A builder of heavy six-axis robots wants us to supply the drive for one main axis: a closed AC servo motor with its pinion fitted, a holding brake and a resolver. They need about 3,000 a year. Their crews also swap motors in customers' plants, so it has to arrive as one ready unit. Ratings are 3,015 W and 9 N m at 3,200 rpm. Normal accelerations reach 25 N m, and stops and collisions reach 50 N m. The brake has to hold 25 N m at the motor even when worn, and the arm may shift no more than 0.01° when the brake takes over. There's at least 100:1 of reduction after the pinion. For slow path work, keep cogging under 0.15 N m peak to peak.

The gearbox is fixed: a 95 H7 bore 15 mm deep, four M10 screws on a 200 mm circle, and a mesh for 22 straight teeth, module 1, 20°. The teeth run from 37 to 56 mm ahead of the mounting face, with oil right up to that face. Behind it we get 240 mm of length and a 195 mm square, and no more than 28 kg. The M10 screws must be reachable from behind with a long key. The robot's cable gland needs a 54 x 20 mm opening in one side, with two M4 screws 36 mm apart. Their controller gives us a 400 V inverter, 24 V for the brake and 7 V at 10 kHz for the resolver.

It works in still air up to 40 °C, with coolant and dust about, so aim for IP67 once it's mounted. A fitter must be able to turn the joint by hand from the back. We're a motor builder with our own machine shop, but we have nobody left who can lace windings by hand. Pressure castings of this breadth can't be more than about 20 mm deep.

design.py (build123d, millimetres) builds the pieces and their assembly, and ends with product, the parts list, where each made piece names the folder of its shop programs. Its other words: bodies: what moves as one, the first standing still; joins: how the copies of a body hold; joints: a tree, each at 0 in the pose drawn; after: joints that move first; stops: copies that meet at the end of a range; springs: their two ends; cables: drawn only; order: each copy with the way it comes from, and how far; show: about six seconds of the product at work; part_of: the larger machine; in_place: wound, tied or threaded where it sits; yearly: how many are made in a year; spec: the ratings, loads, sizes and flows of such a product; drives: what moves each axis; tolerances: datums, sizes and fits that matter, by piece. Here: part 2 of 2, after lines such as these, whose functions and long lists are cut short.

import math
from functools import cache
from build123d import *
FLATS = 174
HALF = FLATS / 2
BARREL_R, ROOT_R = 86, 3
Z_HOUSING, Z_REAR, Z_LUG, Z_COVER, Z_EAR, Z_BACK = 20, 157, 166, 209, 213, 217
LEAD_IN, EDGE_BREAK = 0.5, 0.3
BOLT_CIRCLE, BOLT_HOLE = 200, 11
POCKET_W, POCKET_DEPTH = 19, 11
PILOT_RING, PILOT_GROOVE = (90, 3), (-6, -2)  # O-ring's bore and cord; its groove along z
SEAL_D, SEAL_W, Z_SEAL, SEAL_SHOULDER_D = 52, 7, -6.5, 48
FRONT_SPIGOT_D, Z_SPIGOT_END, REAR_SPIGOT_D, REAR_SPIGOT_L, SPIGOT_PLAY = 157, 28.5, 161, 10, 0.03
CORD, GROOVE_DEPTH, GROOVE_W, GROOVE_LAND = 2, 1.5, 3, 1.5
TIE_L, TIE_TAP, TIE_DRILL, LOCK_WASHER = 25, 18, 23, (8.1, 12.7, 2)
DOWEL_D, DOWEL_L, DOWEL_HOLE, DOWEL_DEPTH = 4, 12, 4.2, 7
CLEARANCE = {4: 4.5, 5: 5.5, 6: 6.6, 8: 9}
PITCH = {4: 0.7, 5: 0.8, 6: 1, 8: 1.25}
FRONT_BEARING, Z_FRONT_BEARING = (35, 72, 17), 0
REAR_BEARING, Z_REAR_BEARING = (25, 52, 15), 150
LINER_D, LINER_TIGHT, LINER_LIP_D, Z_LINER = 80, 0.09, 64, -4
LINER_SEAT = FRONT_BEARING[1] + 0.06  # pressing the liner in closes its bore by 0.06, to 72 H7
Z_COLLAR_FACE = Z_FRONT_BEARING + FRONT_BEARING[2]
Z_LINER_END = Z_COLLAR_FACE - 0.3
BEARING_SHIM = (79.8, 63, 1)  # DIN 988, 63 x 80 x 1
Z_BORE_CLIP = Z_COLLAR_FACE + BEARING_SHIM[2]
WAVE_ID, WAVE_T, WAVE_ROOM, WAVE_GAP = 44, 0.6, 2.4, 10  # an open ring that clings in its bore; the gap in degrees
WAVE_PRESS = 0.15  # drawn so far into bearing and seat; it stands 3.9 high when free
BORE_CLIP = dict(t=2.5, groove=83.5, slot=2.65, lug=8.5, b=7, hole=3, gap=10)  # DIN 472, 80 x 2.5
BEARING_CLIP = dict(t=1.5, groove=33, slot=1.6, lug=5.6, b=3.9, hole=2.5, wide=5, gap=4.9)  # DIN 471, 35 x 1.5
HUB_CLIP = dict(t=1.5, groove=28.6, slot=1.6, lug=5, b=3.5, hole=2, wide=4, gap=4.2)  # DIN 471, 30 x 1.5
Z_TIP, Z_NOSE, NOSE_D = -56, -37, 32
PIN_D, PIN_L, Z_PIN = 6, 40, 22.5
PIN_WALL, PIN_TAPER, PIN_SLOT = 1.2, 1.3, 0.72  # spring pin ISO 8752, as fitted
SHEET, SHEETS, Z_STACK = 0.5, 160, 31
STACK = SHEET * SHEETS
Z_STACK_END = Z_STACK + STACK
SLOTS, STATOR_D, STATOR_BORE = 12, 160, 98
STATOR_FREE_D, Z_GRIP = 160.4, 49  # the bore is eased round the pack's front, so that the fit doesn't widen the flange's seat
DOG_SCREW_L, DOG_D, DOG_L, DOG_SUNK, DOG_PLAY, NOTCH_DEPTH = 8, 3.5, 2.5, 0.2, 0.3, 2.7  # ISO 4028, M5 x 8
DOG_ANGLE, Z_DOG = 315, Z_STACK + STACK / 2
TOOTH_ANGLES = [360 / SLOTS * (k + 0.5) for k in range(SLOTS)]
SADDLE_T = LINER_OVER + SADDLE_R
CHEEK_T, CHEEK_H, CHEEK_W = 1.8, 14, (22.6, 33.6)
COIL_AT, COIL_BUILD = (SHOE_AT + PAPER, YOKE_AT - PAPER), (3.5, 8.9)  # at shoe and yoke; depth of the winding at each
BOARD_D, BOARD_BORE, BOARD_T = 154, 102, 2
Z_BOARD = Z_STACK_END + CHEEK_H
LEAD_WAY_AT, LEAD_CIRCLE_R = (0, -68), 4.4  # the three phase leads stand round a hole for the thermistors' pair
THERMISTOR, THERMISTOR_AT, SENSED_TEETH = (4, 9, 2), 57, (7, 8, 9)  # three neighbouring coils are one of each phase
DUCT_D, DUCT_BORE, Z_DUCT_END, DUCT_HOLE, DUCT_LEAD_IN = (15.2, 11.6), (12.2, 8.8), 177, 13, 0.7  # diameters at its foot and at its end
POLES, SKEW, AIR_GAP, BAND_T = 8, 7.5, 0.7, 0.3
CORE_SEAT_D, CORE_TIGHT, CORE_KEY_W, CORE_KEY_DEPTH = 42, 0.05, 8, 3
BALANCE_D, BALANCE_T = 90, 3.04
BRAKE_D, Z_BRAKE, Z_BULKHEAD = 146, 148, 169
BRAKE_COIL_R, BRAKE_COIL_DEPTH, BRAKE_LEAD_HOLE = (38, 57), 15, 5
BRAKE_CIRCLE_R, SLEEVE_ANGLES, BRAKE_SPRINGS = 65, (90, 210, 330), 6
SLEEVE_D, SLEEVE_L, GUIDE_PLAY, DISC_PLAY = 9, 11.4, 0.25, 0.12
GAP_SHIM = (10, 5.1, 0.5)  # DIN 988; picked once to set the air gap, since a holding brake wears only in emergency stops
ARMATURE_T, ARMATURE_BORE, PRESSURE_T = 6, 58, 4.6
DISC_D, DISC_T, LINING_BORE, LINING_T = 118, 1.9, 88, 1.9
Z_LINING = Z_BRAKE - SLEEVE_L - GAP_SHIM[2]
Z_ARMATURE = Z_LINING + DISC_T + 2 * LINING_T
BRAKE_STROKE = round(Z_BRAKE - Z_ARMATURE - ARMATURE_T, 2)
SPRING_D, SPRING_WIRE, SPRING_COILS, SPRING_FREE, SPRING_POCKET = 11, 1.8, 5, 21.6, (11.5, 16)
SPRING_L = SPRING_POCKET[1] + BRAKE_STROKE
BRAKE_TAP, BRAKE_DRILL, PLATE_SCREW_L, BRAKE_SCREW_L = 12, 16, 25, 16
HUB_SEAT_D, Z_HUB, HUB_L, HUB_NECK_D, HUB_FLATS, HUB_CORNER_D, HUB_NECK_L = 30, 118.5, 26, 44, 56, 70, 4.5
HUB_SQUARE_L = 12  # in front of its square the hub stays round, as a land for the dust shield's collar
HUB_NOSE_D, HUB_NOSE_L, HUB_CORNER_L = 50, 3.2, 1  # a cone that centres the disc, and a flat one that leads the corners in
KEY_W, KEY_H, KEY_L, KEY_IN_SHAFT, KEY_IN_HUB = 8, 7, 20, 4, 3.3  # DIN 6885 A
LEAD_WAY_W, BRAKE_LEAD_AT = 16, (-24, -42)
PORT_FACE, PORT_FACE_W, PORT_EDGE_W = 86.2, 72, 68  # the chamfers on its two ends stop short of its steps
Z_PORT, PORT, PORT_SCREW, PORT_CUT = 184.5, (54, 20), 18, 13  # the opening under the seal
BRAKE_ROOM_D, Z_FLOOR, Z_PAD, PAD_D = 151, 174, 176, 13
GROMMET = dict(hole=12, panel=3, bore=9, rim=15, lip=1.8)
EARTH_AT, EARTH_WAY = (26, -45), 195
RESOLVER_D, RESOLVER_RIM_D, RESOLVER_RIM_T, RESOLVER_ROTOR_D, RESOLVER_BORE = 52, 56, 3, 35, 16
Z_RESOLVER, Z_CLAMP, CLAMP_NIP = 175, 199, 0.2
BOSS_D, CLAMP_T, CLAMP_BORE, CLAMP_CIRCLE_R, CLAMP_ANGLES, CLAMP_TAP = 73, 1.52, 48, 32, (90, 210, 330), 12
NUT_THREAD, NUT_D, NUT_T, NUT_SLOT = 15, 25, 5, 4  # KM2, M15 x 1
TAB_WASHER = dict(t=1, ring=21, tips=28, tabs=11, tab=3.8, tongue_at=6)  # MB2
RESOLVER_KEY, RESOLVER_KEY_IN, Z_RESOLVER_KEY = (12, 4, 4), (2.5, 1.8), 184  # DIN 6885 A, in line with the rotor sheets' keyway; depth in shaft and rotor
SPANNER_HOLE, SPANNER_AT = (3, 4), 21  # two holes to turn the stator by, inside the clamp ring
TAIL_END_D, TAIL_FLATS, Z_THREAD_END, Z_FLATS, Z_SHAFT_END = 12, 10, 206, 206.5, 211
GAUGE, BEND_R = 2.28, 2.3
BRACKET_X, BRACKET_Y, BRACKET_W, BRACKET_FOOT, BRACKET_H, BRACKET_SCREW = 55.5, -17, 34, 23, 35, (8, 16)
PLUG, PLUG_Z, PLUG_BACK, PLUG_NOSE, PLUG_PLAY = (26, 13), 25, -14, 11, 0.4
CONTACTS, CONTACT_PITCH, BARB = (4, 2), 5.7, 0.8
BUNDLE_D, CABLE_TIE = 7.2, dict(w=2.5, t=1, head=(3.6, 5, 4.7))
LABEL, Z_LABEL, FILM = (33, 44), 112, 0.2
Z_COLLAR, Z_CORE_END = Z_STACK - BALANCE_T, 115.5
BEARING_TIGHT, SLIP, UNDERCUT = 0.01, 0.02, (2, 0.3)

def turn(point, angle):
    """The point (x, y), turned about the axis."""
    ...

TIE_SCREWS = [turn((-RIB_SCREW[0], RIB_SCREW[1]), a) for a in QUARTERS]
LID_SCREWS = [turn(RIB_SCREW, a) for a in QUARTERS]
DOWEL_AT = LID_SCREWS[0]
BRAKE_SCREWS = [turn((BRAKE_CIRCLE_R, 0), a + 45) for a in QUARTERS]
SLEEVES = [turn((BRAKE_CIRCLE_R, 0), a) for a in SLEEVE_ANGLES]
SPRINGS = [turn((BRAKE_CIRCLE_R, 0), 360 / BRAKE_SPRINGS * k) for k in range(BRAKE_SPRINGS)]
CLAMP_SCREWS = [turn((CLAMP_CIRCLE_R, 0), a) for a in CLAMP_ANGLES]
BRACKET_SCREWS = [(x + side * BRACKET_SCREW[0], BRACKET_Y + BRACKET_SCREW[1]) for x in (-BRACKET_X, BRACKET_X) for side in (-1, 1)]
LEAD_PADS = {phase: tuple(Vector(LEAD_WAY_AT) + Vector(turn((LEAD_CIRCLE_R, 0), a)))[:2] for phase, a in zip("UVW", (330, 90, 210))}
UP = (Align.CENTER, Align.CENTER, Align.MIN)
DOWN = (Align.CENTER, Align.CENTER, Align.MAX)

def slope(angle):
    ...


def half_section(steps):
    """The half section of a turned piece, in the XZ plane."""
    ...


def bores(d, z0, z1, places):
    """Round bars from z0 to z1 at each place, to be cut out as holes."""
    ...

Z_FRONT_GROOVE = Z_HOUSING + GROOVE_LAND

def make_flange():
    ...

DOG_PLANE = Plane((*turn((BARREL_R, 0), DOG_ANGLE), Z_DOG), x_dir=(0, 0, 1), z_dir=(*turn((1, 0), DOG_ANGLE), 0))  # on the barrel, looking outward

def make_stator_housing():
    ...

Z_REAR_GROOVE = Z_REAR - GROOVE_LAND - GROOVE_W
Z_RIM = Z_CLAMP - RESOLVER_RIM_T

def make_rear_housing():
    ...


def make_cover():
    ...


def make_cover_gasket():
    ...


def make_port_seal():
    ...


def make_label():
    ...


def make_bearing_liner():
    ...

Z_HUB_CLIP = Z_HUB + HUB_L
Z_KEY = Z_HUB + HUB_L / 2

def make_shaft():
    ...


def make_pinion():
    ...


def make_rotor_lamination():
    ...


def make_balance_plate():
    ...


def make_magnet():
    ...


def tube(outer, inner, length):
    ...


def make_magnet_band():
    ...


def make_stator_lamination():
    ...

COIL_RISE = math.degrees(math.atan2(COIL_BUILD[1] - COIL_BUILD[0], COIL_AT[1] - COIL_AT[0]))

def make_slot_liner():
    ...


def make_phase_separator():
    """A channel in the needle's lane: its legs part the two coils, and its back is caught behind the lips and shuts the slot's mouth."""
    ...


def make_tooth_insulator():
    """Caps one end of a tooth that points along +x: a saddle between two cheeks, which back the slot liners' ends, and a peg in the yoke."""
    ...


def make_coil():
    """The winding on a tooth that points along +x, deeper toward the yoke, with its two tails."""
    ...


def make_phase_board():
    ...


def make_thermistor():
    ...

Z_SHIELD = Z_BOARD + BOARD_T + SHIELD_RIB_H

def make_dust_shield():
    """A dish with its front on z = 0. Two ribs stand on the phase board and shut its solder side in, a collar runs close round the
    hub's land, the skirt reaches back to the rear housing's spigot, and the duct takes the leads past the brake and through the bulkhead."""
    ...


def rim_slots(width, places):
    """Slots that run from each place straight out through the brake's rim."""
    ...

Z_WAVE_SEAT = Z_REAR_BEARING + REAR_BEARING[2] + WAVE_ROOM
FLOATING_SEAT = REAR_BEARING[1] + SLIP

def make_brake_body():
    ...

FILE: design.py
def make_brake_coil():
    """Wound and potted, half a millimetre below the pole faces."""
    return tube(2 * BRAKE_COIL_R[1] - 0.4, 2 * BRAKE_COIL_R[0] + 0.4, BRAKE_COIL_DEPTH - 0.5)


def make_brake_armature():
    with BuildPart() as armature:
        with BuildSketch():
            Circle(BRAKE_D / 2)
            Circle(ARMATURE_BORE / 2, mode=Mode.SUBTRACT)
            add(rim_slots(SLEEVE_D + GUIDE_PLAY, SLEEVES), mode=Mode.SUBTRACT)
            add(rim_slots(LEAD_WAY_W, [LEAD_WAY_AT]), mode=Mode.SUBTRACT)
        extrude(amount=ARMATURE_T)
    return armature.part


COUNTERSINK_D = 11.2  # ISO 10642, M5


def make_pressure_plate():
    with BuildPart() as plate:
        with BuildSketch():
            Circle(BRAKE_D / 2)
            Circle(LINING_BORE / 2 - 1, mode=Mode.SUBTRACT)
            add(rim_slots(LEAD_WAY_W, [LEAD_WAY_AT]), mode=Mode.SUBTRACT)
        extrude(amount=PRESSURE_T)
        with Locations(*[Location((x, y, 0), (180, 0, 0)) for x, y in SLEEVES]):
            CounterSinkHole(CLEARANCE[5] / 2, COUNTERSINK_D / 2, counter_sink_angle=90)
    return plate.part


DISC_HOLE, DISC_HOLE_R = HUB_FLATS + DISC_PLAY, 6


def make_brake_disc():
    with BuildPart() as disc:
        with BuildSketch():
            Circle(DISC_D / 2)
            RectangleRounded(DISC_HOLE, DISC_HOLE, DISC_HOLE_R, mode=Mode.SUBTRACT)
        extrude(amount=DISC_T)
    return disc.part


def make_brake_lining():
    return tube(DISC_D, LINING_BORE, LINING_T)


HUB_NOSE_STEPS = [(HUB_NOSE_D, HUB_L), (HUB_FLATS - 0.2, HUB_L - HUB_NOSE_L), (HUB_CORNER_D, HUB_L - HUB_NOSE_L - HUB_CORNER_L)]


def make_brake_hub():
    with BuildPart() as hub:
        revolve(half_section([(HUB_SEAT_D, 0, LEAD_IN), (HUB_NECK_D, 0, LEAD_IN), (HUB_NECK_D, HUB_NECK_L), (HUB_CORNER_D, HUB_NECK_L, LEAD_IN),
                              *HUB_NOSE_STEPS[::-1], (HUB_SEAT_D, HUB_L, 0.3)]), Axis.Z)
        with BuildSketch(Plane.XY.offset(HUB_L)):
            Circle(HUB_CORNER_D)
            Rectangle(HUB_FLATS, HUB_FLATS, mode=Mode.SUBTRACT)
        extrude(amount=-HUB_SQUARE_L, mode=Mode.SUBTRACT)
        Box(HUB_SEAT_D / 2 + KEY_IN_HUB, KEY_W, HUB_L, align=(Align.MIN, Align.CENTER, Align.MIN), mode=Mode.SUBTRACT)
    return hub.part


def make_brake_sleeve():
    with BuildPart() as sleeve:
        revolve(half_section([(CLEARANCE[5], 0), (SLEEVE_D, 0), (SLEEVE_D, SLEEVE_L, 0.3), (CLEARANCE[5], SLEEVE_L)]), Axis.Z)
    return sleeve.part


def make_brake_spring():
    return tube(SPRING_D, SPRING_D - 2 * SPRING_WIRE, SPRING_L)


# ---------------------------------------------------------------- resolver and connectors

def make_resolver_stator():
    z_rim, length, bore = Z_RIM - Z_RESOLVER, Z_CLAMP - Z_RESOLVER, RESOLVER_ROTOR_D + 1
    with BuildPart() as stator:
        revolve(half_section([(bore, 0), (RESOLVER_D - SLIP, 0, LEAD_IN), (RESOLVER_D - SLIP, z_rim), (RESOLVER_RIM_D, z_rim, LEAD_IN),
                              (RESOLVER_RIM_D, length), (bore, length)]), Axis.Z)
        add(bores(SPANNER_HOLE[0], length - SPANNER_HOLE[1], length, [(-SPANNER_AT, 0), (SPANNER_AT, 0)]), mode=Mode.SUBTRACT)
    return stator.part


def make_resolver_rotor():
    length = Z_CLAMP - Z_RESOLVER
    with BuildPart() as rotor:
        revolve(half_section([(RESOLVER_BORE, 0, 0.3), (RESOLVER_ROTOR_D, 0, LEAD_IN), (RESOLVER_ROTOR_D, length, LEAD_IN), (RESOLVER_BORE, length)]), Axis.Z)
        Box(RESOLVER_BORE / 2 + RESOLVER_KEY_IN[1], RESOLVER_KEY[1], length, align=(Align.MIN, Align.CENTER, Align.MIN), mode=Mode.SUBTRACT)
    return rotor.part


def make_resolver_nut():
    with BuildPart() as nut:
        revolve(half_section([(NUT_THREAD, 0), (NUT_D, 0, 1), (NUT_D, NUT_T), (NUT_THREAD, NUT_T)]), Axis.Z)
        with PolarLocations(NUT_D / 2, 4):
            Box(NUT_SLOT, NUT_SLOT, NUT_T, align=UP, mode=Mode.SUBTRACT)
    return nut.part


def make_tab_washer():
    """Its tongue lies in the shaft; the tab on +x is bent up into a slot of the nut."""
    t, ring, tips, tabs, tab, tongue_at = TAB_WASHER.values()
    start = (Align.MIN, Align.CENTER)
    with BuildPart() as washer:
        with BuildSketch():
            Circle(ring / 2)
            with PolarLocations(0, tabs - 1, 360 / tabs, 360 - 360 / tabs):
                Rectangle(tips / 2, tab, align=start)
            Circle(NUT_THREAD / 2 + 0.1, mode=Mode.SUBTRACT)
            with Locations((tongue_at, 0)):
                Rectangle(ring / 2 - tongue_at + t, tab, align=start)
        extrude(amount=t)
        with Locations((ring / 2, 0, 0)):
            Box(t, tab, t + (tips - ring) / 2, align=(*start, Align.MIN))
    return washer.part


def make_resolver_clamp():
    with BuildPart() as clamp:
        add(tube(BOSS_D + 2, CLAMP_BORE, CLAMP_T))
        add(bores(CLEARANCE[4], 0, CLAMP_T, CLAMP_SCREWS), mode=Mode.SUBTRACT)
    return clamp.part


def make_connector_bracket():
    """An angle: the foot lies on z = 0 toward +y, the upright stands on y = 0."""
    with BuildPart() as bracket:
        with BuildSketch(Plane.YZ) as section:
            Polygon((0, 0), (BRACKET_FOOT, 0), (BRACKET_FOOT, GAUGE), (GAUGE, GAUGE), (GAUGE, BRACKET_H), (0, BRACKET_H), align=None)
            fillet(section.vertices().sort_by_distance((GAUGE, GAUGE))[0], BEND_R)
            fillet(section.vertices().sort_by_distance((0, 0))[0], BEND_R + GAUGE)
        extrude(amount=BRACKET_W / 2, both=True)
        fillet(bracket.edges().filter_by(Axis.Z).group_by(Axis.Y)[-1] + bracket.edges().filter_by(Axis.Y).group_by(Axis.Z)[-1], 2)
        with Locations((0, 0, PLUG_Z)):
            Box(PLUG[0] + PLUG_PLAY, 4 * GAUGE, PLUG[1] + PLUG_PLAY, mode=Mode.SUBTRACT)
        add(bores(CLEARANCE[4], 0, GAUGE, [(side * BRACKET_SCREW[0], BRACKET_SCREW[1]) for side in (-1, 1)]), mode=Mode.SUBTRACT)
    return bracket.part


def connector(key_at):
    """A two-row panel receptacle that mates toward +y: collar in front of the panel, two barbs behind it, a key rib on top."""
    with BuildPart() as plug:
        with BuildSketch(Plane.XZ.offset(-PLUG_NOSE)):
            Rectangle(*PLUG)
        extrude(amount=PLUG_NOSE - PLUG_BACK)
        with BuildSketch(Plane.XZ.offset(-GAUGE)):
            Rectangle(PLUG[0] + 4, PLUG[1] + 4)
        extrude(amount=-2)
        with BuildSketch():
            for side in (-1, 1):
                Polygon((side * PLUG[0] / 2, 0), (side * (PLUG[0] / 2 + BARB), 0), (side * PLUG[0] / 2, -5), align=None)
        extrude(amount=3, both=True)
        with Locations((key_at, (PLUG_NOSE + GAUGE) / 2, PLUG[1] / 2)):
            Box(2, PLUG_NOSE - GAUGE, 1.5, align=UP)
        with BuildSketch(Plane.XZ.offset(-PLUG_NOSE)):
            with GridLocations(CONTACT_PITCH, CONTACT_PITCH, *CONTACTS):
                Rectangle(0.75 * CONTACT_PITCH, 0.75 * CONTACT_PITCH)
        extrude(amount=8, mode=Mode.SUBTRACT)
    return plug.part


def make_power_connector():
    return connector(-6)


def make_signal_connector():
    return connector(6)


TERMINAL = dict(hole=5.3, ring=9.5, t=0.8, neck=7.3, barrel=4, length=6)


def make_earth_terminal():
    t, barrel = TERMINAL["t"], TERMINAL["barrel"]
    with BuildPart() as terminal:
        with BuildSketch():
            Circle(TERMINAL["ring"] / 2)
            Rectangle(TERMINAL["neck"], 0.85 * barrel, align=(Align.MIN, Align.CENTER))
            Circle(TERMINAL["hole"] / 2, mode=Mode.SUBTRACT)
        extrude(amount=t)
        with BuildSketch(Plane.YZ.offset(TERMINAL["neck"] - t)):
            with Locations((0, barrel / 2 + 0.1)):
                Circle(barrel / 2)
                Circle(barrel / 2 - t, mode=Mode.SUBTRACT)
        extrude(amount=TERMINAL["length"])
    return terminal.part


def make_grommet():
    """A snap-in nylon bush, slit into four barbed fingers."""
    hole, panel, bore, rim, lip = GROMMET.values()
    with BuildPart() as grommet:
        revolve(half_section([(bore, lip, 0.6), (rim, lip, 0.6), (rim, 0), (hole - 0.1, 0), (hole - 0.1, -panel), (hole + 0.8, -panel),
                              (hole - 0.8, -panel - lip), (bore, -panel - lip)]), Axis.Z)
        for angle in (45, 135):
            Box(rim, 1, panel + lip, rotation=(0, 0, angle), align=DOWN, mode=Mode.SUBTRACT)
    return grommet.part


def make_cable_tie():
    """Closed round a bundle on the z axis, with its head on +x."""
    w, t, head = CABLE_TIE.values()
    with BuildPart() as tie:
        with Locations((BUNDLE_D / 2, 0, 0)):
            Box(*head, align=(Align.MIN, Align.CENTER, Align.MIN))
        fillet(tie.edges().group_by(Axis.X)[-1], 0.8)
        with Locations((0, 0, (head[2] - w) / 2)):
            add(tube(BUNDLE_D + 2 * t, BUNDLE_D, w))
    return tie.part


# ---------------------------------------------------------------- standard parts

def ball_row(bore, outer, width, play):
    """The ring that a bearing's balls sweep."""
    return Solid.make_torus((bore + outer) / 4, 0.15 * (outer - bore) + play, Plane.XY.offset(width / 2))


def bearing_inner(bore, outer, width):
    shoulder = bore + 0.32 * (outer - bore)
    with BuildPart() as ring:
        revolve(half_section([(bore, 0, 0.8), (shoulder, 0), (shoulder, width), (bore, width, 0.8)]), Axis.Z)
        add(ball_row(bore, outer, width, 0.04), mode=Mode.SUBTRACT)
    return ring.part


def bearing_outer(bore, outer, width):
    """The outer ring, with the balls and the two sunk seals."""
    lip, land = bore + 0.32 * (outer - bore) + 0.1, bore + 0.7 * (outer - bore)
    with BuildPart() as ring:
        revolve(half_section([(lip, 0.7), (land, 0.7), (land, 0), (outer, 0, 0.8), (outer, width, 0.8), (land, width),
                              (land, width - 0.7), (lip, width - 0.7)]), Axis.Z)
        add(ball_row(bore, outer, width, 0))
    return ring.part


def make_front_bearing_inner():
    return bearing_inner(*FRONT_BEARING)


def make_front_bearing_outer():
    return bearing_outer(*FRONT_BEARING)


def make_rear_bearing_inner():
    return bearing_inner(*REAR_BEARING)


def make_rear_bearing_outer():
    return bearing_outer(*REAR_BEARING)


def make_shaft_seal():
    """The air side lies on z = 0; the sprung lip faces the oil at +z."""
    r, h, w = NOSE_D / 2, (SEAL_D - NOSE_D) / 2, SEAL_W
    case = [(0.93, 0), (1, 0.1), (1, 0.9), (0.93, 1), (0.76, 1), (0.72, 0.95), (0.72, 0.28)]
    lip = [(0.3, 0.28), (0.25, 0.42), (0.3, 0.56), (0.3, 0.76), (0.36, 0.8), (0.36, 0.88), (0.3, 0.95), (0.23, 0.95), (0, 0.72), (0.205, 0.28), (0.22, 0)]
    with BuildPart() as seal:
        with BuildSketch(Plane.XZ):
            with BuildLine():
                Polyline(*[(r + a * h, b * w) for a, b in case], *[(r + a * w, b * w) for a, b in lip], close=True)
            make_face()
            with Locations((r + 0.34 * w, 0.66 * w)):
                Circle(0.07 * w)  # garter spring
        revolve(axis=Axis.Z)
    return seal.part


def make_wave_washer():
    wave, turns = (WAVE_ROOM - WAVE_T) / 2 + WAVE_PRESS, range(WAVE_GAP // 2, 360, WAVE_GAP)
    rims = [Edge.make_spline([(*turn((d / 2, 0), a), wave + wave * math.cos(math.radians(3 * a))) for a in turns]) for d in (WAVE_ID, FLOATING_SEAT)]
    with BuildPart() as washer:
        extrude(Face.make_surface_from_curves(*rims), amount=WAVE_T, dir=(0, 0, 1))
    return washer.part


def make_bore_circlip():
    t, groove, _, lug, b, hole, gap = BORE_CLIP.values()
    outer = groove / 2
    reach, across = outer - lug + hole, gap / 2 + hole
    lean = math.asin(across / reach)
    with BuildPart() as ring:
        with BuildSketch():
            Circle(outer + b)
            with Locations((0, -0.2 * b)):
                Circle(outer - 0.8 * b, mode=Mode.SUBTRACT)
            with Locations(Rot(Z=math.degrees(lean))):
                with Locations((-gap / 4, -outer)):
                    Rectangle(2 * hole + gap / 2, 2 * lug)
            mirror(about=Plane.YZ)
            Circle(outer, mode=Mode.INTERSECT)
            Rectangle(gap, 2 * outer, align=(Align.CENTER, Align.MAX), mode=Mode.SUBTRACT)
            with Locations(*[(side * across, -reach * math.cos(lean)) for side in (-1, 1)]):
                Circle(hole / 2, mode=Mode.SUBTRACT)
        extrude(amount=t)
    return ring.part


def shaft_circlip(t, groove, slot, lug, b, hole, wide, gap):
    inner, across = groove / 2, (gap + wide) / 2
    down = math.sqrt((inner + lug - hole) ** 2 - across**2)
    with BuildPart() as ring:
        with BuildSketch():
            with Locations((0, 0.2 * b)):
                Circle(inner + 0.8 * b)
            with Locations((-across, -0.6 * inner), (across, -0.6 * inner)):
                Rectangle(wide, inner + lug, align=(Align.CENTER, Align.MAX))
            Circle(inner + lug, mode=Mode.INTERSECT)
            Circle(inner, mode=Mode.SUBTRACT)
            Rectangle(gap, inner + 2 * lug, align=(Align.CENTER, Align.MAX), mode=Mode.SUBTRACT)
            with Locations((-across, -down), (across, -down)):
                Circle(hole / 2, mode=Mode.SUBTRACT)
        extrude(amount=t)
    return ring.part


def make_bearing_circlip():
    return shaft_circlip(**BEARING_CLIP)


def make_hub_circlip():
    return shaft_circlip(**HUB_CLIP)


def make_bearing_shim():
    return tube(*BEARING_SHIM)


def make_gap_shim():
    return tube(*GAP_SHIM)


def parallel_key(length, width, height):
    with BuildPart() as key:
        with BuildSketch():
            SlotOverall(length, width)
        extrude(amount=height)
        chamfer(key.edges().group_by(Axis.Z)[0] + key.edges().group_by(Axis.Z)[-1], 0.3)
    return key.part


def make_hub_key():
    return parallel_key(KEY_L, KEY_W, KEY_H)


def make_resolver_key():
    return parallel_key(*RESOLVER_KEY)


def o_ring(bore, cord):
    with BuildPart() as ring:
        Torus((bore + cord) / 2, cord / 2)
    return ring.part


def make_pilot_o_ring():
    return o_ring(*PILOT_RING)


def make_front_o_ring():
    return o_ring(FRONT_SPIGOT_D - 2 * GROOVE_DEPTH, CORD)


def make_rear_o_ring():
    return o_ring(REAR_SPIGOT_D - 2 * GROOVE_DEPTH, CORD)


def dowel(d, length):
    with BuildPart() as pin:
        revolve(half_section([(0, 0), (d, 0, 0.1 * d), (d, length, 0.1 * d), (0, length)]), Axis.Z)
    return pin.part


def make_pinion_pin():
    """A spring pin that grips its hole; its slot faces -y, in the line of the load."""
    with BuildPart() as pin:
        with Locations((0, 0, -PIN_L / 2)):
            Cylinder(PIN_D / 2, PIN_L)
            chamfer(pin.edges().filter_by(GeomType.CIRCLE), PIN_TAPER, 0.5 * PIN_WALL)
            Cylinder(PIN_D / 2 - PIN_WALL, PIN_L, mode=Mode.SUBTRACT)
        with Locations((0, -PIN_D / 2, -PIN_L / 2)):
            Box(PIN_SLOT, PIN_D, PIN_L, mode=Mode.SUBTRACT)
    return pin.part


def make_housing_dowel():
    return dowel(DOWEL_D, DOWEL_L)


def spring_washer(bore, outer, thick):
    with BuildPart() as washer:
        add(tube(outer, bore, thick))
        with Locations(Location((outer / 2, 0, thick / 2), (30, 0, 0))):
            Box(outer / 2, 0.3, 4 * thick, mode=Mode.SUBTRACT)
    return washer.part


EARTH_WASHER = (5.1, 8.8, 1.6)


def make_lock_washer():
    return spring_washer(*LOCK_WASHER)


def make_earth_washer():
    return spring_washer(*EARTH_WASHER)


def socket_screw(d, length, head, key, socket):
    """A screw with a hexagon socket; head lists the steps from the shank to the top."""
    with BuildPart() as screw:
        revolve(half_section([(0, -length), (d, -length, 0.1 * d), *head, (0, head[-1][1])]), Axis.Z)
        with BuildSketch(Plane.XY.offset(head[-1][1])):
            RegularPolygon(key / 2, 6, major_radius=False)
        extrude(amount=-socket, mode=Mode.SUBTRACT)
    return screw.part


def cap_screw(d, length):
    head, key = {4: (7, 3), 5: (8.5, 4), 6: (10, 5), 8: (13, 6)}[d]
    return socket_screw(d, length, [(d, 0), (head, 0), (head, d, 0.1 * d)], key, 0.55 * d)


def make_tie_screw():
    return cap_screw(8, TIE_L)


def make_brake_screw():
    return cap_screw(6, BRAKE_SCREW_L)


def make_earth_screw():
    return cap_screw(5, 8)


def make_small_screw():
    return cap_screw(4, 8)


def make_dog_screw():
    z_dog = DOG_L - DOG_SCREW_L
    with BuildPart() as screw:
        revolve(half_section([(0, -DOG_SCREW_L), (DOG_D, -DOG_SCREW_L, 0.2), (DOG_D, z_dog), (5, z_dog, 0.4), (5, 0, 0.4), (0, 0)]), Axis.Z)
        with BuildSketch():
            RegularPolygon(1.25, 6, major_radius=False)
        extrude(amount=-3, mode=Mode.SUBTRACT)
    return screw.part


def make_plate_screw():
    return socket_screw(5, PLATE_SCREW_L, [(5, (5 - COUNTERSINK_D) / 2), (COUNTERSINK_D, 0)], 3, 2.2)


def make_cover_screw():
    with BuildPart() as screw:
        with BuildSketch(Plane.XZ):
            with BuildLine():
                Polyline((1.9, 2.75), (0, 2.75), (0, -12), (2, -12), (2.5, -11.5), (2.5, 0), (4.75, 0), (4.75, 0.4))
                RadiusArc((4.75, 0.4), (1.9, 2.75), -5.2)
            make_face()
        revolve(axis=Axis.Z)
        with BuildSketch(Plane.XY.offset(2.75)):
            RegularPolygon(1.5, 6, major_radius=False)
        extrude(amount=-1.7, mode=Mode.SUBTRACT)
    return screw.part


# ---------------------------------------------------------------- assembly

MOTOR = Pos(0, 0, HALF) * Plane.YZ.location
OVER = Rot(180, 0, 0)
ROWS = ((Z_STACK, SKEW / 2), (Z_STACK + STACK / 2, -SKEW / 2))
Z_THERMISTOR = Z_STACK_END + SADDLE_T + COIL_BUILD[0] + (THERMISTOR_AT - COIL_AT[0]) * slope(COIL_RISE)
Z_PLUG = Z_PAD + PLUG_Z


def at(z, place=(0, 0), angle=0):
    """The place z back from the mounting face, off the axis by place and turned on the spot by angle."""
    return MOTOR * Pos(*place, z) * Rot(Z=angle)


if __name__ == "__main__":
    stator_sheet, rotor_sheet, balance_plate, magnet = make_stator_lamination(), make_rotor_lamination(), make_balance_plate(), make_magnet()
    slot_liner, insulator, coil = make_slot_liner(), make_tooth_insulator(), make_coil()
    lining, sleeve, spring, bracket = make_brake_lining(), make_brake_sleeve(), make_brake_spring(), make_connector_bracket()
    tie_screw, lock_washer, housing_dowel, cover_screw = make_tie_screw(), make_lock_washer(), make_housing_dowel(), make_cover_screw()
    brake_screw, plate_screw, small_screw = make_brake_screw(), make_plate_screw(), make_small_screw()
    gap_shim, separator, thermistor = make_gap_shim(), make_phase_separator(), make_thermistor()
    lugs = [*[at(POCKET_DEPTH, p) * OVER for p in TIE_SCREWS], *[at(Z_LUG, p) for p in TIE_SCREWS]]
    sheet_places = [at(Z_STACK + SHEET * k) if k < SHEETS / 2 else at(Z_STACK + SHEET * (k + 1)) * OVER for k in range(SHEETS)]
    small_places = [*[at(Z_CLAMP + CLAMP_T, p) for p in CLAMP_SCREWS], *[at(Z_PAD + GAUGE, p) for p in BRACKET_SCREWS]]
    assembly = Compound(children=[
        at(0) * make_stator_housing(),  # Stator housing-1
        at(0) * make_flange(),  # Flange-1
        at(0) * make_rear_housing(),  # Rear housing-1
        at(0) * make_cover(),  # Cover-1
        at(Z_COVER) * make_cover_gasket(),  # Cover gasket-1
        at(Z_PORT, (0, PORT_FACE)) * Rot(-90, 0, 0) * make_port_seal(),  # Port seal-1
        at(Z_LABEL, (0, HALF)) * Rot(-90, 0, 0) * make_label(),  # Label-1
        *[place * lock_washer for place in lugs],  # Lock washer
        *[place * Pos(0, 0, LOCK_WASHER[2]) * tie_screw for place in lugs],  # Tie screw
        *[at(z, DOWEL_AT) * housing_dowel for z in (Z_HOUSING + DOWEL_DEPTH - DOWEL_L, Z_REAR - DOWEL_DEPTH)],  # Housing dowel
        *[at(Z_EAR, p) * cover_screw for p in LID_SCREWS],  # Cover screw
        at(sum(PILOT_GROOVE) / 2) * make_pilot_o_ring(),  # Pilot O-ring-1
        at(Z_FRONT_GROOVE + GROOVE_W / 2) * make_front_o_ring(),  # Front O-ring-1
        at(Z_REAR_GROOVE + GROOVE_W / 2) * make_rear_o_ring(),  # Rear O-ring-1
        at(Z_SEAL) * OVER * make_shaft_seal(),  # Shaft seal-1
        at(0) * make_bearing_liner(),  # Bearing liner-1
        at(Z_FRONT_BEARING) * make_front_bearing_outer(),  # Front bearing outer-1
        at(Z_FRONT_BEARING) * make_front_bearing_inner(),  # Front bearing inner-1
        at(Z_COLLAR_FACE) * make_bearing_shim(),  # Bearing shim-1
        at(Z_BORE_CLIP) * make_bore_circlip(),  # Bore circlip-1
        at(Z_FRONT_BEARING - BEARING_CLIP["t"]) * make_bearing_circlip(),  # Bearing circlip-1
        at(Z_REAR_BEARING) * make_rear_bearing_outer(),  # Rear bearing outer-1
        at(Z_REAR_BEARING) * make_rear_bearing_inner(),  # Rear bearing inner-1
        at(Z_WAVE_SEAT - WAVE_ROOM - WAVE_PRESS) * make_wave_washer(),  # Wave washer-1
        at(0) * make_shaft(),  # Shaft-1
        at(0) * make_pinion(),  # Pinion-1
        at(Z_PIN, (PIN_L / 2, 0)) * Rot(0, 90, 0) * make_pinion_pin(),  # Pinion pin-1
        *[at(z) * balance_plate for z in (Z_COLLAR, Z_STACK_END)],  # Balance plate
        *[place * rotor_sheet for place in sheet_places],  # Rotor lamination
        *[at(z, angle=skew + 360 / POLES * k) * magnet for z, skew in ROWS for k in range(POLES)],  # Magnet
        at(Z_STACK) * make_magnet_band(),  # Magnet band-1
        *[at(Z_STACK + SHEET * k) * stator_sheet for k in range(SHEETS)],  # Stator lamination
        MOTOR * DOG_PLANE.offset(-DOG_SUNK).location * make_dog_screw(),  # Dog screw-1
        *[at(Z_STACK, angle=360 / SLOTS * k) * slot_liner for k in range(SLOTS)],  # Slot liner
        *[at(z, angle=a) * side * insulator for z, side in ((Z_STACK, OVER), (Z_STACK_END, Rot())) for a in TOOTH_ANGLES],  # Tooth insulator
        *[at(Z_STACK, angle=a) * coil for a in TOOTH_ANGLES],  # Coil
        *[at(Z_STACK, angle=360 / SLOTS * k) * separator for k in range(SLOTS)],  # Phase separator
        *[at(Z_THERMISTOR, angle=TOOTH_ANGLES[k]) * Pos(THERMISTOR_AT, 0) * Rot(0, -COIL_RISE, 0) * thermistor for k in SENSED_TEETH],  # Thermistor
        at(Z_BOARD) * make_phase_board(),  # Phase board-1
        at(Z_SHIELD) * make_dust_shield(),  # Dust shield-1
        at(Z_KEY, (HUB_SEAT_D / 2 - KEY_IN_SHAFT, 0)) * Rot(0, 90, 0) * make_hub_key(),  # Hub key-1
        at(Z_HUB) * make_brake_hub(),  # Brake hub-1
        at(Z_HUB_CLIP) * make_hub_circlip(),  # Hub circlip-1
        at(0) * make_brake_body(),  # Brake body-1
        at(Z_BRAKE + 0.5) * make_brake_coil(),  # Brake coil-1
        *[at(Z_ARMATURE + ARMATURE_T, p) * spring for p in SPRINGS],  # Brake spring
        at(Z_ARMATURE) * make_brake_armature(),  # Brake armature-1
        at(Z_LINING + LINING_T) * make_brake_disc(),  # Brake disc-1
        *[at(z) * lining for z in (Z_LINING, Z_ARMATURE - LINING_T)],  # Brake lining
        *[at(Z_BRAKE - SLEEVE_L, p) * sleeve for p in SLEEVES],  # Brake sleeve
        *[at(Z_LINING, p) * gap_shim for p in SLEEVES],  # Gap shim
        at(Z_LINING - PRESSURE_T) * make_pressure_plate(),  # Pressure plate-1
        *[at(Z_LINING - PRESSURE_T, p) * OVER * plate_screw for p in SLEEVES],  # Plate screw
        *[at(Z_PAD, p) * brake_screw for p in BRAKE_SCREWS],  # Brake screw
        at(Z_RESOLVER_KEY, (RESOLVER_BORE / 2 - RESOLVER_KEY_IN[0], 0)) * Rot(0, 90, 0) * make_resolver_key(),  # Resolver key-1
        at(Z_RESOLVER) * make_resolver_rotor(),  # Resolver rotor-1
        at(Z_RESOLVER) * make_resolver_stator(),  # Resolver stator-1
        at(Z_CLAMP) * make_tab_washer(),  # Tab washer-1
        at(Z_CLAMP + TAB_WASHER["t"]) * make_resolver_nut(),  # Resolver nut-1
        at(Z_CLAMP) * make_resolver_clamp(),  # Resolver clamp-1
        *[at(Z_PAD, (x, BRACKET_Y)) * bracket for x in (-BRACKET_X, BRACKET_X)],  # Connector bracket
        *[place * small_screw for place in small_places],  # Small screw
        at(Z_PLUG, (-BRACKET_X, BRACKET_Y)) * make_power_connector(),  # Power connector-1
        at(Z_PLUG, (BRACKET_X, BRACKET_Y)) * make_signal_connector(),  # Signal connector-1
        at(Z_FLOOR, BRAKE_LEAD_AT) * make_grommet(),  # Grommet-1
        at(Z_DUCT_END, LEAD_WAY_AT) * make_cable_tie(),  # Cable tie-1
        at(Z_PAD, EARTH_AT, EARTH_WAY) * make_earth_terminal(),  # Earth terminal-1
        at(Z_PAD + TERMINAL["t"], EARTH_AT) * make_earth_washer(),  # Earth washer-1
        at(Z_PAD + TERMINAL["t"] + EARTH_WASHER[2], EARTH_AT) * make_earth_screw(),  # Earth screw-1
    ])


def spot(x, y, z):
    """A point of the motor's own frame, in the product's."""
    return [z, x, HALF + y]

def way(x, y, z):
    return [z, x, y]


def copies(name, first, last):
    return [f"{name}-{k}" for k in range(first, last + 1)]


def made(name, material, finish, **more):
    return {name: {"folder": name.lower().replace(" ", "_"), "material": material, "finish": finish, **more}}


def bought(name, what, material, finish, grams, **more):
    return {name: {"bought": what, "material": material, "finish": finish, "grams": grams, **more}}


def threads(size, z0, z1, places):
    return [{"male": False, "d": size, "pitch": PITCH[size], "from": [x, y, z0], "to": [x, y, z1]} for x, y in places]


def put(names, direction, travel):
    return {"put": [names] if isinstance(names, str) else names, "from": direction, "travel": travel}


def lead(d, colour, *stations):
    """A wire of the frame through stations (x, y, z, dx, dy, dz) of the motor's own frame."""
    return {"d": d, "finish": f"{colour} plastic", "through": [["frame", spot(*s[:3]), way(*s[3:])] for s in stations]}


def power_pin(number):
    """The wire side of a contact of the power connector: 1 to 4 in the lower row and 5 to 8 in the upper, counted from the axis."""
    row, column = divmod(number - 1, CONTACTS[0])
    return (-BRACKET_X + (1.5 - column) * CONTACT_PITCH, BRACKET_Y + PLUG_BACK, Z_PLUG + (row - 0.5) * CONTACT_PITCH, 0, 1, 0)


def straight_back(place, dx, dy, *levels):
    """Stations along the axis, beside a place by dx and dy."""
    return [(place[0] + dx, place[1] + dy, z, 0, 0, 1) for z in levels]


def phase_lead(phase, colour, dx, dy, number, bend):
    pin = power_pin(number)
    return lead(2.7, colour, (*LEAD_PADS[phase], Z_BOARD + BOARD_T, 0, 0, 1), *straight_back(LEAD_WAY_AT, dx, dy, Z_BULKHEAD, Z_DUCT_END + 5),
                (*bend, pin[2], -1, 0.2, 0), pin)


def bead_end(k, side, way_round, dx=0):
    """A station at one end of thermistor k, for a wire that runs round the axis clockwise (-1) or anticlockwise (1)."""
    angle = TOOTH_ANGLES[SENSED_TEETH[k]]
    return (*turn((THERMISTOR_AT + dx, side * THERMISTOR[1] / 2), angle), Z_THERMISTOR + 1, *turn((0, way_round), angle), 0)


def thermistor_lead(k, side, number):
    """From thermistor k through the board and the duct; side is the end that looks toward them."""
    pin, dx = power_pin(number), -0.6 * side
    return lead(1, "white", bead_end(k, side, side, 0.6), (2 * dx, -THERMISTOR_AT - 6, Z_THERMISTOR - 1, 0, -1, 0),
                *straight_back(LEAD_WAY_AT, dx, 0, Z_BOARD - 0.5, Z_SHIELD), *straight_back(LEAD_WAY_AT, dx, -2.8, Z_BULKHEAD - 10, Z_DUCT_END + 5),
                (-16, -71 + dx, pin[2], -1, 0.2, 0), pin)


def thermistor_links():
    """The two wires that put the three thermistors in series; the longer passes the middle one on its inner side."""
    angle = TOOTH_ANGLES[SENSED_TEETH[1]]
    passing = (*turn((THERMISTOR_AT - THERMISTOR[0], 0), angle), Z_THERMISTOR, *turn((0, 1), angle), 0)
    return [lead(1, "white", bead_end(0, 1, 1, 0.6), bead_end(1, -1, 1, 0.6)),
            lead(1, "white", bead_end(0, 1, 1, -1), passing, bead_end(2, -1, 1, -1))]


def brake_lead(colour, dx, number):
    pin = power_pin(number)
    return lead(1.6, colour, *straight_back(BRAKE_LEAD_AT, dx, 0, Z_BRAKE + BRAKE_COIL_DEPTH, Z_PAD + 3.5), (-36, -47, pin[2] - 3, -1, 0, 0.4), pin)


ORANGE = "#e8622e paint"
BACK, FRONT, TOP = way(0, 0, 1), way(0, 0, -1), way(0, 1, 0)
STATOR_SHEETS, ROTOR_SHEETS = copies("Stator lamination", 1, SHEETS), copies("Rotor lamination", 1, SHEETS)
ROTOR_PACKS = ROTOR_SHEETS[:SHEETS // 2], ROTOR_SHEETS[SHEETS // 2:]
COILS, LINERS, INSULATORS = copies("Coil", 1, SLOTS), copies("Slot liner", 1, SLOTS), copies("Tooth insulator", 1, 2 * SLOTS)
MAGNETS, SEPARATORS = copies("Magnet", 1, 2 * POLES), copies("Phase separator", 1, SLOTS)
RESOLVER = "frameless brushless resolver, size 21, single speed, 7 V 10 kHz, ratio 0.5"
FRONT_BEARING_NAME, REAR_BEARING_NAME = "ball bearing 6207-2RS C3, 35 x 72 x 17", "ball bearing 6205-2RS C3, 25 x 52 x 15"

product = {
    "name": "Robot axis servo motor with pinion, 3 kW, with brake and resolver",
    "yearly": 3000,
    "part_of": "six-axis industrial robot",
    "pieces": {
        **made("Stator housing", "aluminium 6063-T6", ORANGE, inside="aluminium",
               threads=threads(8, Z_HOUSING, Z_HOUSING + TIE_TAP, TIE_SCREWS) + threads(8, Z_REAR, Z_REAR - TIE_TAP, TIE_SCREWS)
               + [{"male": False, "d": 5, "pitch": PITCH[5], "from": [*turn((BARREL_R, 0), DOG_ANGLE), Z_DOG], "to": [*turn((STATOR_D / 2, 0), DOG_ANGLE), Z_DOG]}]),
        **made("Flange", "aluminium A356", ORANGE),
        **made("Rear housing", "aluminium A356", ORANGE),
        **made("Cover", "aluminium A380", ORANGE),
        **made("Cover gasket", "foam", "black rubber"),  # closed-cell nitrile sponge with an adhesive back
        **made("Port seal", "aluminium 1050-H14", ORANGE),
        **made("Label", "PET", "white plastic"),
        **made("Bearing liner", "steel C45", "bright steel"),
        **made("Shaft", "alloy steel 42CrMo4", "bright steel",
               threads=[{"male": True, "d": NUT_THREAD, "pitch": 1, "from": [0, 0, Z_THREAD_END], "to": [0, 0, Z_CLAMP]}]),
        **made("Pinion", "case-hardening steel 16MnCr5", "bright steel"),
        **made("Balance plate", "stainless steel 304", "stainless steel"),
        **made("Rotor lamination", "electrical steel M400-50A", "grey steel"),
        **made("Stator lamination", "electrical steel M400-50A", "grey steel"),
        **made("Tooth insulator", "PBT-GF30 V0", "#e8e2cf plastic"),
        **made("Dust shield", "PBT-GF30 V0", "black plastic"),
        **made("Phase board", "FR4", "green plastic"),
        **made("Brake body", "mild steel S235", "zinc steel"),
        **made("Brake armature", "mild steel S235", "blackened steel"),
        **made("Pressure plate", "mild steel S235", "blackened steel"),
        **made("Brake disc", "stainless steel 304", "stainless steel"),
        **made("Brake lining", "bakelite", "#5a4632 plastic"),  # a phenolic friction compound with a coefficient of 0.35
        **made("Brake hub", "steel C45", "blackened steel"),
        **made("Brake sleeve", "stainless steel 303", "stainless steel"),
        **made("Brake spring", "spring steel", "blackened steel"),
        **made("Resolver clamp", "galvanised steel DX51D", "zinc steel"),
        **made("Connector bracket", "galvanised steel DX51D", "zinc steel"),
        **bought("Magnet", "NdFeB N38UH loaf magnet 33 x 40 x 5.5, epoxy coated", "NdFeB", "nickel", 41),
        **bought("Magnet band", "resin-impregnated glass banding tape 0.3, class H", "glass fibre", "#c9c08a plastic", 14),
        **bought("Slot liner", "aramid paper slot liner 0.25 x 86, preformed", "aramid paper", "#efe6c8 plastic", 1.6),
        **bought("Phase separator", "aramid paper slot wedge 0.38 x 90, preformed channel", "aramid paper", "#efe6c8 plastic", 1.4),
        **bought("Coil", "enamelled copper winding wire 2 x 1.06, grade 2, class H, 32 turns", "copper", "copper", 115),
        **bought("Brake coil", "enamelled copper winding wire 0.5, 770 turns, potted as brake coil 24 V 29 W", "copper", "copper", 440),
        **bought("Thermistor", "PTC winding thermistor 140 C, DIN 44081", "epoxy", "blue plastic", 0.5),
        **bought("Resolver stator", RESOLVER, "steel", "stainless steel", 165),
        **bought("Resolver rotor", RESOLVER, "steel", "grey steel", 110),
        **bought("Resolver nut", "lock nut KM2, M15 x 1, DIN 981", "steel", "bright steel", 10,
                 threads=[{"male": False, "d": NUT_THREAD, "pitch": 1, "from": [0, 0, 0], "to": [0, 0, NUT_T]}]),
        **bought("Tab washer", "tab washer MB2, 15 x 28 x 1, DIN 5406", "steel", "bright steel", 3),
        **bought("Power connector", "panel receptacle, key A, 8 poles, 5.7 pitch, 600 V 30 A, crimp contacts", "PA6", "black plastic", 14),
        **bought("Signal connector", "panel receptacle, key B, 8 poles, 5.7 pitch, gilded crimp contacts for signals", "PA6", "white plastic", 10),
        **bought("Cable tie", "cable tie 2.5 x 100, heat-stabilised nylon, 80 N", "PA66", "white plastic", 0.3, flexible=True),
        **bought("Earth terminal", "crimp ring terminal M5, bare, 1.5-2.5 mm2", "copper, tinned", "tin", 0.8),
        **bought("Grommet", "nylon snap-in grommet for a 12 mm hole, bore 9, 3 mm panel", "PA6", "black plastic", 0.5),
        **bought("Front bearing outer", FRONT_BEARING_NAME, "bearing steel 100Cr6", "bright steel", 200),
        **bought("Front bearing inner", FRONT_BEARING_NAME, "bearing steel 100Cr6", "bright steel", 90),
        **bought("Rear bearing outer", REAR_BEARING_NAME, "bearing steel 100Cr6", "bright steel", 88),
        **bought("Rear bearing inner", REAR_BEARING_NAME, "bearing steel 100Cr6", "bright steel", 42),
        **bought("Shaft seal", "rotary shaft seal 32 x 52 x 7, type A, FKM", "rubber FKM", "#5b3a29 rubber", 19),
        **bought("Wave washer", "wave spring washer for bearing 6205, gap type, clings in a 52 bore, 52 x 44 x 0.6, 3.9 high, 100 N at 2.4", "spring steel", "bright steel", 2.85, flexible=True),
        **bought("Bore circlip", "bore circlip DIN 472 80 x 2.5, groove 83.5 x 2.65", "spring steel", "blackened spring steel", 24.4, flexible=True),
        **bought("Bearing circlip", "shaft circlip DIN 471 35 x 1.5, groove 33 x 1.6", "spring steel", "blackened spring steel", 4, flexible=True),
        **bought("Hub circlip", "shaft circlip DIN 471 30 x 1.5, groove 28.6 x 1.6", "spring steel", "blackened spring steel", 3.2, flexible=True),
        **bought("Bearing shim", "shim ring 63 x 80 x 1, steel, DIN 988", "steel", "bright steel", 15),
        **bought("Gap shim", "shim ring 5 x 10 x 0.5, steel, DIN 988", "steel", "bright steel", 0.23),
        **bought("Dog screw", "set screw with dog point ISO 4028 M5 x 8, 45H", "steel", ORANGE, 0.8,
                 threads=[{"male": True, "d": 5, "pitch": PITCH[5], "from": [0, 0, 0], "to": [0, 0, DOG_L - DOG_SCREW_L]}]),
        **bought("Pinion pin", "slotted spring pin ISO 8752 6 x 40, heavy duty, 26.04 kN", "spring steel", "oiled spring steel", 5.3),
        **bought("Hub key", "parallel key DIN6885 A 8 x 7 x 20, steel C45", "steel C45", "bright steel", 8),
        **bought("Resolver key", "parallel key DIN6885 A 4 x 4 x 12, steel C45", "steel C45", "bright steel", 1.4),
        **bought("Lock washer", "spring lock washer M8, DIN 7980, square section, 8.1 x 12.7 x 2", "zinc steel", ORANGE, 1),
        **bought("Earth washer", "spring lock washer M5, DIN 7980, square section, 5.1 x 8.8 x 1.6", "zinc steel", "zinc steel", 0.4),
        "Pilot O-ring": {"bought": "ORING 90x3", "material": "rubber FKM"},
        "Front O-ring": {"bought": "ORING 154x2", "material": "rubber NBR"},
        "Rear O-ring": {"bought": "ORING 158x2", "material": "rubber NBR"},
        "Housing dowel": {"bought": "ISO2338 4x12"},
        "Tie screw": {"bought": "ISO4762 M8x25", "finish": ORANGE},
        "Cover screw": {"bought": "ISO7380 M5x12", "finish": ORANGE},
        "Brake screw": {"bought": "ISO4762 M6x16"},
        "Plate screw": {"bought": "ISO10642 M5x25"},
        "Earth screw": {"bought": "ISO4762 M5x8"},
        "Small screw": {"bought": "ISO4762 M4x8"},
    },
    # Flange and balance plates outgrow the steel that they grip, so these press fits are held close enough to stay tight when hot
    "tolerances": {
        "Flange": {"features": [{"at": [LINER_D / 2, 0, Z_LINER_END / 2], "size": "JS6"}]},
        "Bearing liner": {"features": [{"at": [(LINER_D + LINER_TIGHT) / 2, 0, Z_LINER_END / 2], "size": "js6"},
                                       {"at": [LINER_SEAT / 2, 0, Z_LINER_END / 2], "size": "H6"}]},
        "Balance plate": {"features": [{"at": [CORE_SEAT_D / 2, 0, BALANCE_T / 2], "size": [-0.02, 0]}]},
    },
    "bodies": {
        "frame": ["Stator housing-1"],
        "rotor": ["Shaft-1", "Pinion-1", "Pinion pin-1", "Balance plate-1", "Balance plate-2", *ROTOR_SHEETS, *MAGNETS, "Magnet band-1",
                  "Front bearing inner-1", "Rear bearing inner-1", "Bearing circlip-1", "Hub key-1", "Brake hub-1", "Hub circlip-1",
                  "Brake disc-1", "Brake lining-1", "Brake lining-2", "Resolver key-1", "Resolver rotor-1", "Tab washer-1", "Resolver nut-1"],
        "armature": ["Brake armature-1"],
    },
    "joins": [
        # The sheets carry a bonding varnish, and are baked into three packs on stacking pins under a press
        *[[sheet, following, "glue"] for pack in (STATOR_SHEETS, *ROTOR_PACKS) for sheet, following in zip(pack, pack[1:])],
        *[[sheet, "Stator housing-1", "press"] for sheet in STATOR_SHEETS[round((Z_GRIP - Z_STACK) / SHEET) - 1:]],  # the first in the bore's cone
        *[[sheet, "Shaft-1", "press"] for sheet in ROTOR_SHEETS],
        *[[liner, STATOR_SHEETS[0], "glue"] for liner in LINERS],
        *[[strip, liner, "glue"] for strip, liner in zip(SEPARATORS, LINERS)],
        *[[cap, STATOR_SHEETS[0 if k < SLOTS else -1], "glue"] for k, cap in enumerate(INSULATORS)],
        *[[coil, INSULATORS[k + end], "glue"] for k, coil in enumerate(COILS) for end in (0, SLOTS)],
        *[[coil, "Phase board-1", "solder"] for coil in COILS],
        *[[f"Thermistor-{n}", COILS[k], "glue"] for n, k in enumerate(SENSED_TEETH, 1)],
        ["Dust shield-1", "Phase board-1", "glue"],  # a bead of silicone on each rib
        *[[magnet, ROTOR_SHEETS[0 if k < POLES else -1], "glue"] for k, magnet in enumerate(MAGNETS)],
        *[["Magnet band-1", magnet, "glue"] for magnet in MAGNETS],
        *[[piece, "Shaft-1", "press"] for piece in ("Pinion-1", "Pinion pin-1", "Balance plate-1", "Balance plate-2", "Front bearing inner-1", "Rear bearing inner-1")],
        ["Bearing liner-1", "Flange-1", "press"],
        ["Shaft seal-1", "Flange-1", "press"],
        ["Housing dowel-1", "Stator housing-1", "press"],
        ["Housing dowel-2", "Stator housing-1", "press"],
        ["Bore circlip-1", "Flange-1", "snap"],
        ["Bearing circlip-1", "Shaft-1", "snap"],
        ["Hub circlip-1", "Shaft-1", "snap"],
        ["Grommet-1", "Rear housing-1", "snap"],
        ["Wave washer-1", "Brake body-1", "clamp"],
        ["Cover gasket-1", "Cover-1", "glue"],
        ["Brake coil-1", "Brake body-1", "glue"],
        ["Brake lining-1", "Brake disc-1", "glue"],
        ["Brake lining-2", "Brake disc-1", "glue"],
        ["Power connector-1", "Connector bracket-1", "snap"],
        ["Signal connector-1", "Connector bracket-2", "snap"],
        # Thread-locking compound holds the screws that have no lock washer, and seals the one in the housing's wall
        ["Dog screw-1", "Stator housing-1", "glue"],
        *[[screw, "Brake body-1", "glue"] for screw in copies("Plate screw", 1, 3) + copies("Brake screw", 1, 4)],
        *[[screw, "Rear housing-1", "glue"] for screw in copies("Small screw", 1, 7) + copies("Cover screw", 1, 4)],
        ["Port seal-1", "Rear housing-1", "glue"],
        ["Label-1", "Stator housing-1", "glue"],
    ],
    "joints": [
        {"name": "brake", "type": "slide", "on": "frame", "moves": "armature", "at": spot(0, 0, Z_ARMATURE), "axis": BACK, "range": [0, BRAKE_STROKE]},
        {"name": "rotor", "type": "hinge", "on": "frame", "moves": "rotor", "at": spot(0, 0, Z_FRONT_BEARING + FRONT_BEARING[2] / 2), "axis": BACK,
         "after": {"brake": BRAKE_STROKE}},
    ],
    "stops": [
        {"joint": "brake", "at": 0, "between": ["Brake armature-1", "Brake lining-2"]},
        {"joint": "brake", "at": BRAKE_STROKE, "between": ["Brake armature-1", "Brake body-1"]},
    ],
    "springs": [{"copy": f"Brake spring-{k + 1}", "from": ["armature", spot(*p, Z_ARMATURE + ARMATURE_T)], "to": ["frame", spot(*p, Z_BRAKE + SPRING_POCKET[1])]}
                for k, p in enumerate(SPRINGS)],
    # The springs press the brake with 890 N, which holds 32 N m. At 140 C and 21.6 V its coil pulls with 1,880 N over the new gap
    # of 0.2, and still releases a gap worn to 0.5.
    "drives": [
        {"joint": "rotor", "by": ["Coil-1", "Magnet-1"], "rated": 9, "peak": 50, "speed": 3200 * 6, "brake": True},
    ],
    # Rails, all from the robot's controller, by the harness that enters at the port:
    #   inverter, 400 V three-phase, 5.3 A rated and 30 A peak -> power connector 7, 6, 3 -> U, V, W (2.5 mm2) -> phase board (2.5 mm2) -> four coils a phase (1.8 mm2), in star
    #   protective earth (2.5 mm2) -> power connector 1 -> earth screw in the rear housing
    #   24 V 1.2 A brake output -> power connector, plus on 2 and minus on 5 -> brake coil (0.5 mm2)
    #   thermistor input, 2.5 V 2 mA -> power connector 4, 8 -> three PTCs in series, one on each phase, 15 K under the class F limit (0.25 mm2)
    #   measurement board, 7 V 10 kHz 50 mA -> signal connector -> resolver (three twisted pairs in one sleeve)
    # Fuses and overcurrent trip are the controller's, and the PTCs make it switch off; the motor has none of its own.
    # The robot's emergency stop cuts the inverter and the 24 V, so that the springs apply the brake.
    "cables": [
        phase_lead("U", "red", 2.2, -0.3, 7, (-14, -68)),
        phase_lead("V", "white", 0, 2.2, 6, (-16, -63)),
        phase_lead("W", "black", -2.2, -0.3, 3, (-17, -66)),
        lead(2.7, "#9acd32", (*tuple(Vector(EARTH_AT) + Vector(turn((12, 0), EARTH_WAY)))[:2], Z_PAD + 2.1, *turn((1, 0), EARTH_WAY), 0),
             (-14, -54, Z_PLUG - 14, -1, 0, 0.4), (-37, -51, Z_PLUG - 8, -1, 0.5, 0.3), power_pin(1)),
        thermistor_lead(1, 1, 4),
        *thermistor_links(),
        thermistor_lead(2, -1, 8),
        brake_lead("yellow", -1, 2),
        brake_lead("blue", 1, 5),
        lead(3, "grey", (*turn((21, 0), -70), Z_CLAMP, 0, 0, 1), (14, -28, Z_CLAMP + 10, 0.6, -0.8, 0), (42, -48, Z_PLUG + 3, 1, 0, -0.2),
             (BRACKET_X, BRACKET_Y + PLUG_BACK, Z_PLUG, 0, 1, 0)),
    ],
    "order": [
        put("Stator housing-1", BACK, 10),
        put("Housing dowel-1", FRONT, 10),
        put("Housing dowel-2", BACK, 10),
        {"group": "stator", "steps": [
            {"group": "stator pack", "steps": [put(sheet, BACK, 2) for sheet in STATOR_SHEETS]},
            put("@stator pack", BACK, 10),
            put(LINERS, BACK, STACK + 10),
            put(INSULATORS[:SLOTS], FRONT, 8),
            put(INSULATORS[SLOTS:], BACK, 8),
            {"put": COILS, "in_place": "wound"},
            put(SEPARATORS, BACK, STACK + 2 * CHEEK_H),
            put(copies("Thermistor", 1, len(SENSED_TEETH)), BACK, 15),
            put("Phase board-1", BACK, 8)]},  # soldered, and then varnished with the whole stator
        put("@stator", BACK, 145),
        put("Dog screw-1", way(*turn((1, 0), DOG_ANGLE), 0), 12),
        {"group": "front end", "steps": [
            put("Flange-1", BACK, 10),
            put("Bearing liner-1", BACK, 35),
            put(["Front bearing outer-1", "Front bearing inner-1"], BACK, 30),
            put("Bearing shim-1", BACK, 12),
            put("Bore circlip-1", BACK, 12),
            put("Front O-ring-1", BACK, 10),
            {"group": "rotor", "steps": [
                put("Shaft-1", BACK, 10),
                put("Pinion-1", FRONT, 70),
                put("Pinion pin-1", way(1, 0, 0), 50),
                put("Balance plate-1", BACK, 190),
                {"group": "front rotor pack", "steps": [put(sheet, BACK, 2) for sheet in ROTOR_PACKS[0]]},
                put("@front rotor pack", BACK, 185),
                {"group": "rear rotor pack", "steps": [put(sheet, BACK, 2) for sheet in ROTOR_PACKS[1]]},
                put("@rear rotor pack", BACK, 145),
                put("Balance plate-2", BACK, 105),
                *[put(magnet, way(*turn((1, 0), ROWS[k // POLES][1] + 360 / POLES * k), 0), 10) for k, magnet in enumerate(MAGNETS)],
                {"put": ["Magnet band-1"], "in_place": "wound"},
                put("Hub key-1", way(1, 0, 0), 15),
                put("Brake hub-1", BACK, 100),
                put("Hub circlip-1", BACK, 75),
                put(["Rear bearing outer-1", "Rear bearing inner-1"], BACK, 65),  # pressed by its inner ring, with the shaft's collar on the anvil
                put("Resolver key-1", way(1, 0, 0), 10)]},
            put("@rotor", BACK, 90),
            put("Bearing circlip-1", FRONT, 60),
            put("Shaft seal-1", FRONT, 55)]},
        # Against the magnets' pull, a fixture guides both ends: the flange on rods in its mounting holes, the bare tail in a sliding mandrel
        put("@front end", FRONT, 200),
        put(copies("Lock washer", 1, 4), FRONT, 15),
        put(copies("Tie screw", 1, 4), FRONT, 40),
        put("Dust shield-1", BACK, 90),  # the stator's five leads go through its duct in plain sight
        {"group": "brake", "steps": [
            put("Brake body-1", FRONT, 10),
            put("Brake coil-1", FRONT, 20),
            put("Wave washer-1", FRONT, 25),
            put(copies("Brake spring", 1, BRAKE_SPRINGS), FRONT, 20),
            put(copies("Brake sleeve", 1, 3), FRONT, 5),
            put("Brake armature-1", FRONT, 15),
            {"group": "lined disc", "steps": [put("Brake disc-1", FRONT, 5), put("Brake lining-1", FRONT, 5), put("Brake lining-2", BACK, 5)]},
            put("@lined disc", FRONT, 10),
            put(copies("Gap shim", 1, 3), FRONT, 5),
            put("Pressure plate-1", FRONT, 5),
            put(copies("Plate screw", 1, 3), FRONT, 30)]},
        # The brake goes on by itself, released with 24 V: the hub's cone centres the disc, and it drops home as the shaft is turned
        put("@brake", BACK, 85),
        {"group": "rear end", "steps": [put("Rear housing-1", BACK, 10), put("Grommet-1", BACK, 40), put("Rear O-ring-1", FRONT, 12)]},
        put("@rear end", BACK, 85),
        put(copies("Brake screw", 1, 4), BACK, 55),
        put(copies("Lock washer", 5, 8), BACK, 50),
        put(copies("Tie screw", 5, 8), BACK, 70),
        put(["Resolver rotor-1", "Resolver stator-1"], BACK, 40),
        put("Tab washer-1", BACK, 15),
        put("Resolver nut-1", BACK, 15),
        put("Resolver clamp-1", BACK, 15),
        # Each connector takes its crimped contacts outside the chamber, on the leads' slack, and goes in with its bracket
        {"group": "power socket", "steps": [put("Connector bracket-1", BACK, 10), put("Power connector-1", TOP, 20)]},
        {"group": "signal socket", "steps": [put("Connector bracket-2", BACK, 10), put("Signal connector-1", TOP, 20)]},
        put("@power socket", BACK, 40),
        put("@signal socket", BACK, 40),
        put(copies("Small screw", 4, 7), BACK, 45),
        {"put": ["Cable tie-1"], "in_place": "tied"},
        put("Earth terminal-1", BACK, 40),
        put("Earth washer-1", BACK, 40),
        put("Earth screw-1", BACK, 45),
        # Direct current from U to V and W sets the released rotor; a pin spanner turns the resolver's stator to zero, and the clamp locks it
        put(copies("Small screw", 1, 3), BACK, 45),
        {"group": "lid", "steps": [put("Cover-1", BACK, 10), put("Cover gasket-1", FRONT, 5)]},
        put("@lid", BACK, 10),
        put(copies("Cover screw", 1, 4), BACK, 20),
        put(["Port seal-1", "Label-1"], TOP, 5),
        put("Pilot O-ring-1", FRONT, 55),
    ],
    "show": [
        {"move": {"brake": BRAKE_STROKE}, "seconds": 0.5},
        {"move": {"rotor": 720}, "seconds": 2.5},
        {"move": {"rotor": 0}, "seconds": 2.5},
        {"move": {"brake": 0}, "seconds": 0.5},
    ],
    "spec": {
        "size": [Z_BACK - Z_TIP, FLATS, FLATS],
        "grams": 25000,
        "mates": [["Flange-1", f"PCD {BOLT_CIRCLE}"]],
        "volts": 400,
        "watts": 3015,
        "loads": [{"joint": "rotor", "newton_metres": 50},
                  {"on": "Pinion-1", "newtons": 4800, "way": way(0, -1, 0), "at": spot(0, 0, (Z_TIP + Z_NOSE) / 2)}],  # tooth force at peak torque
    },
}
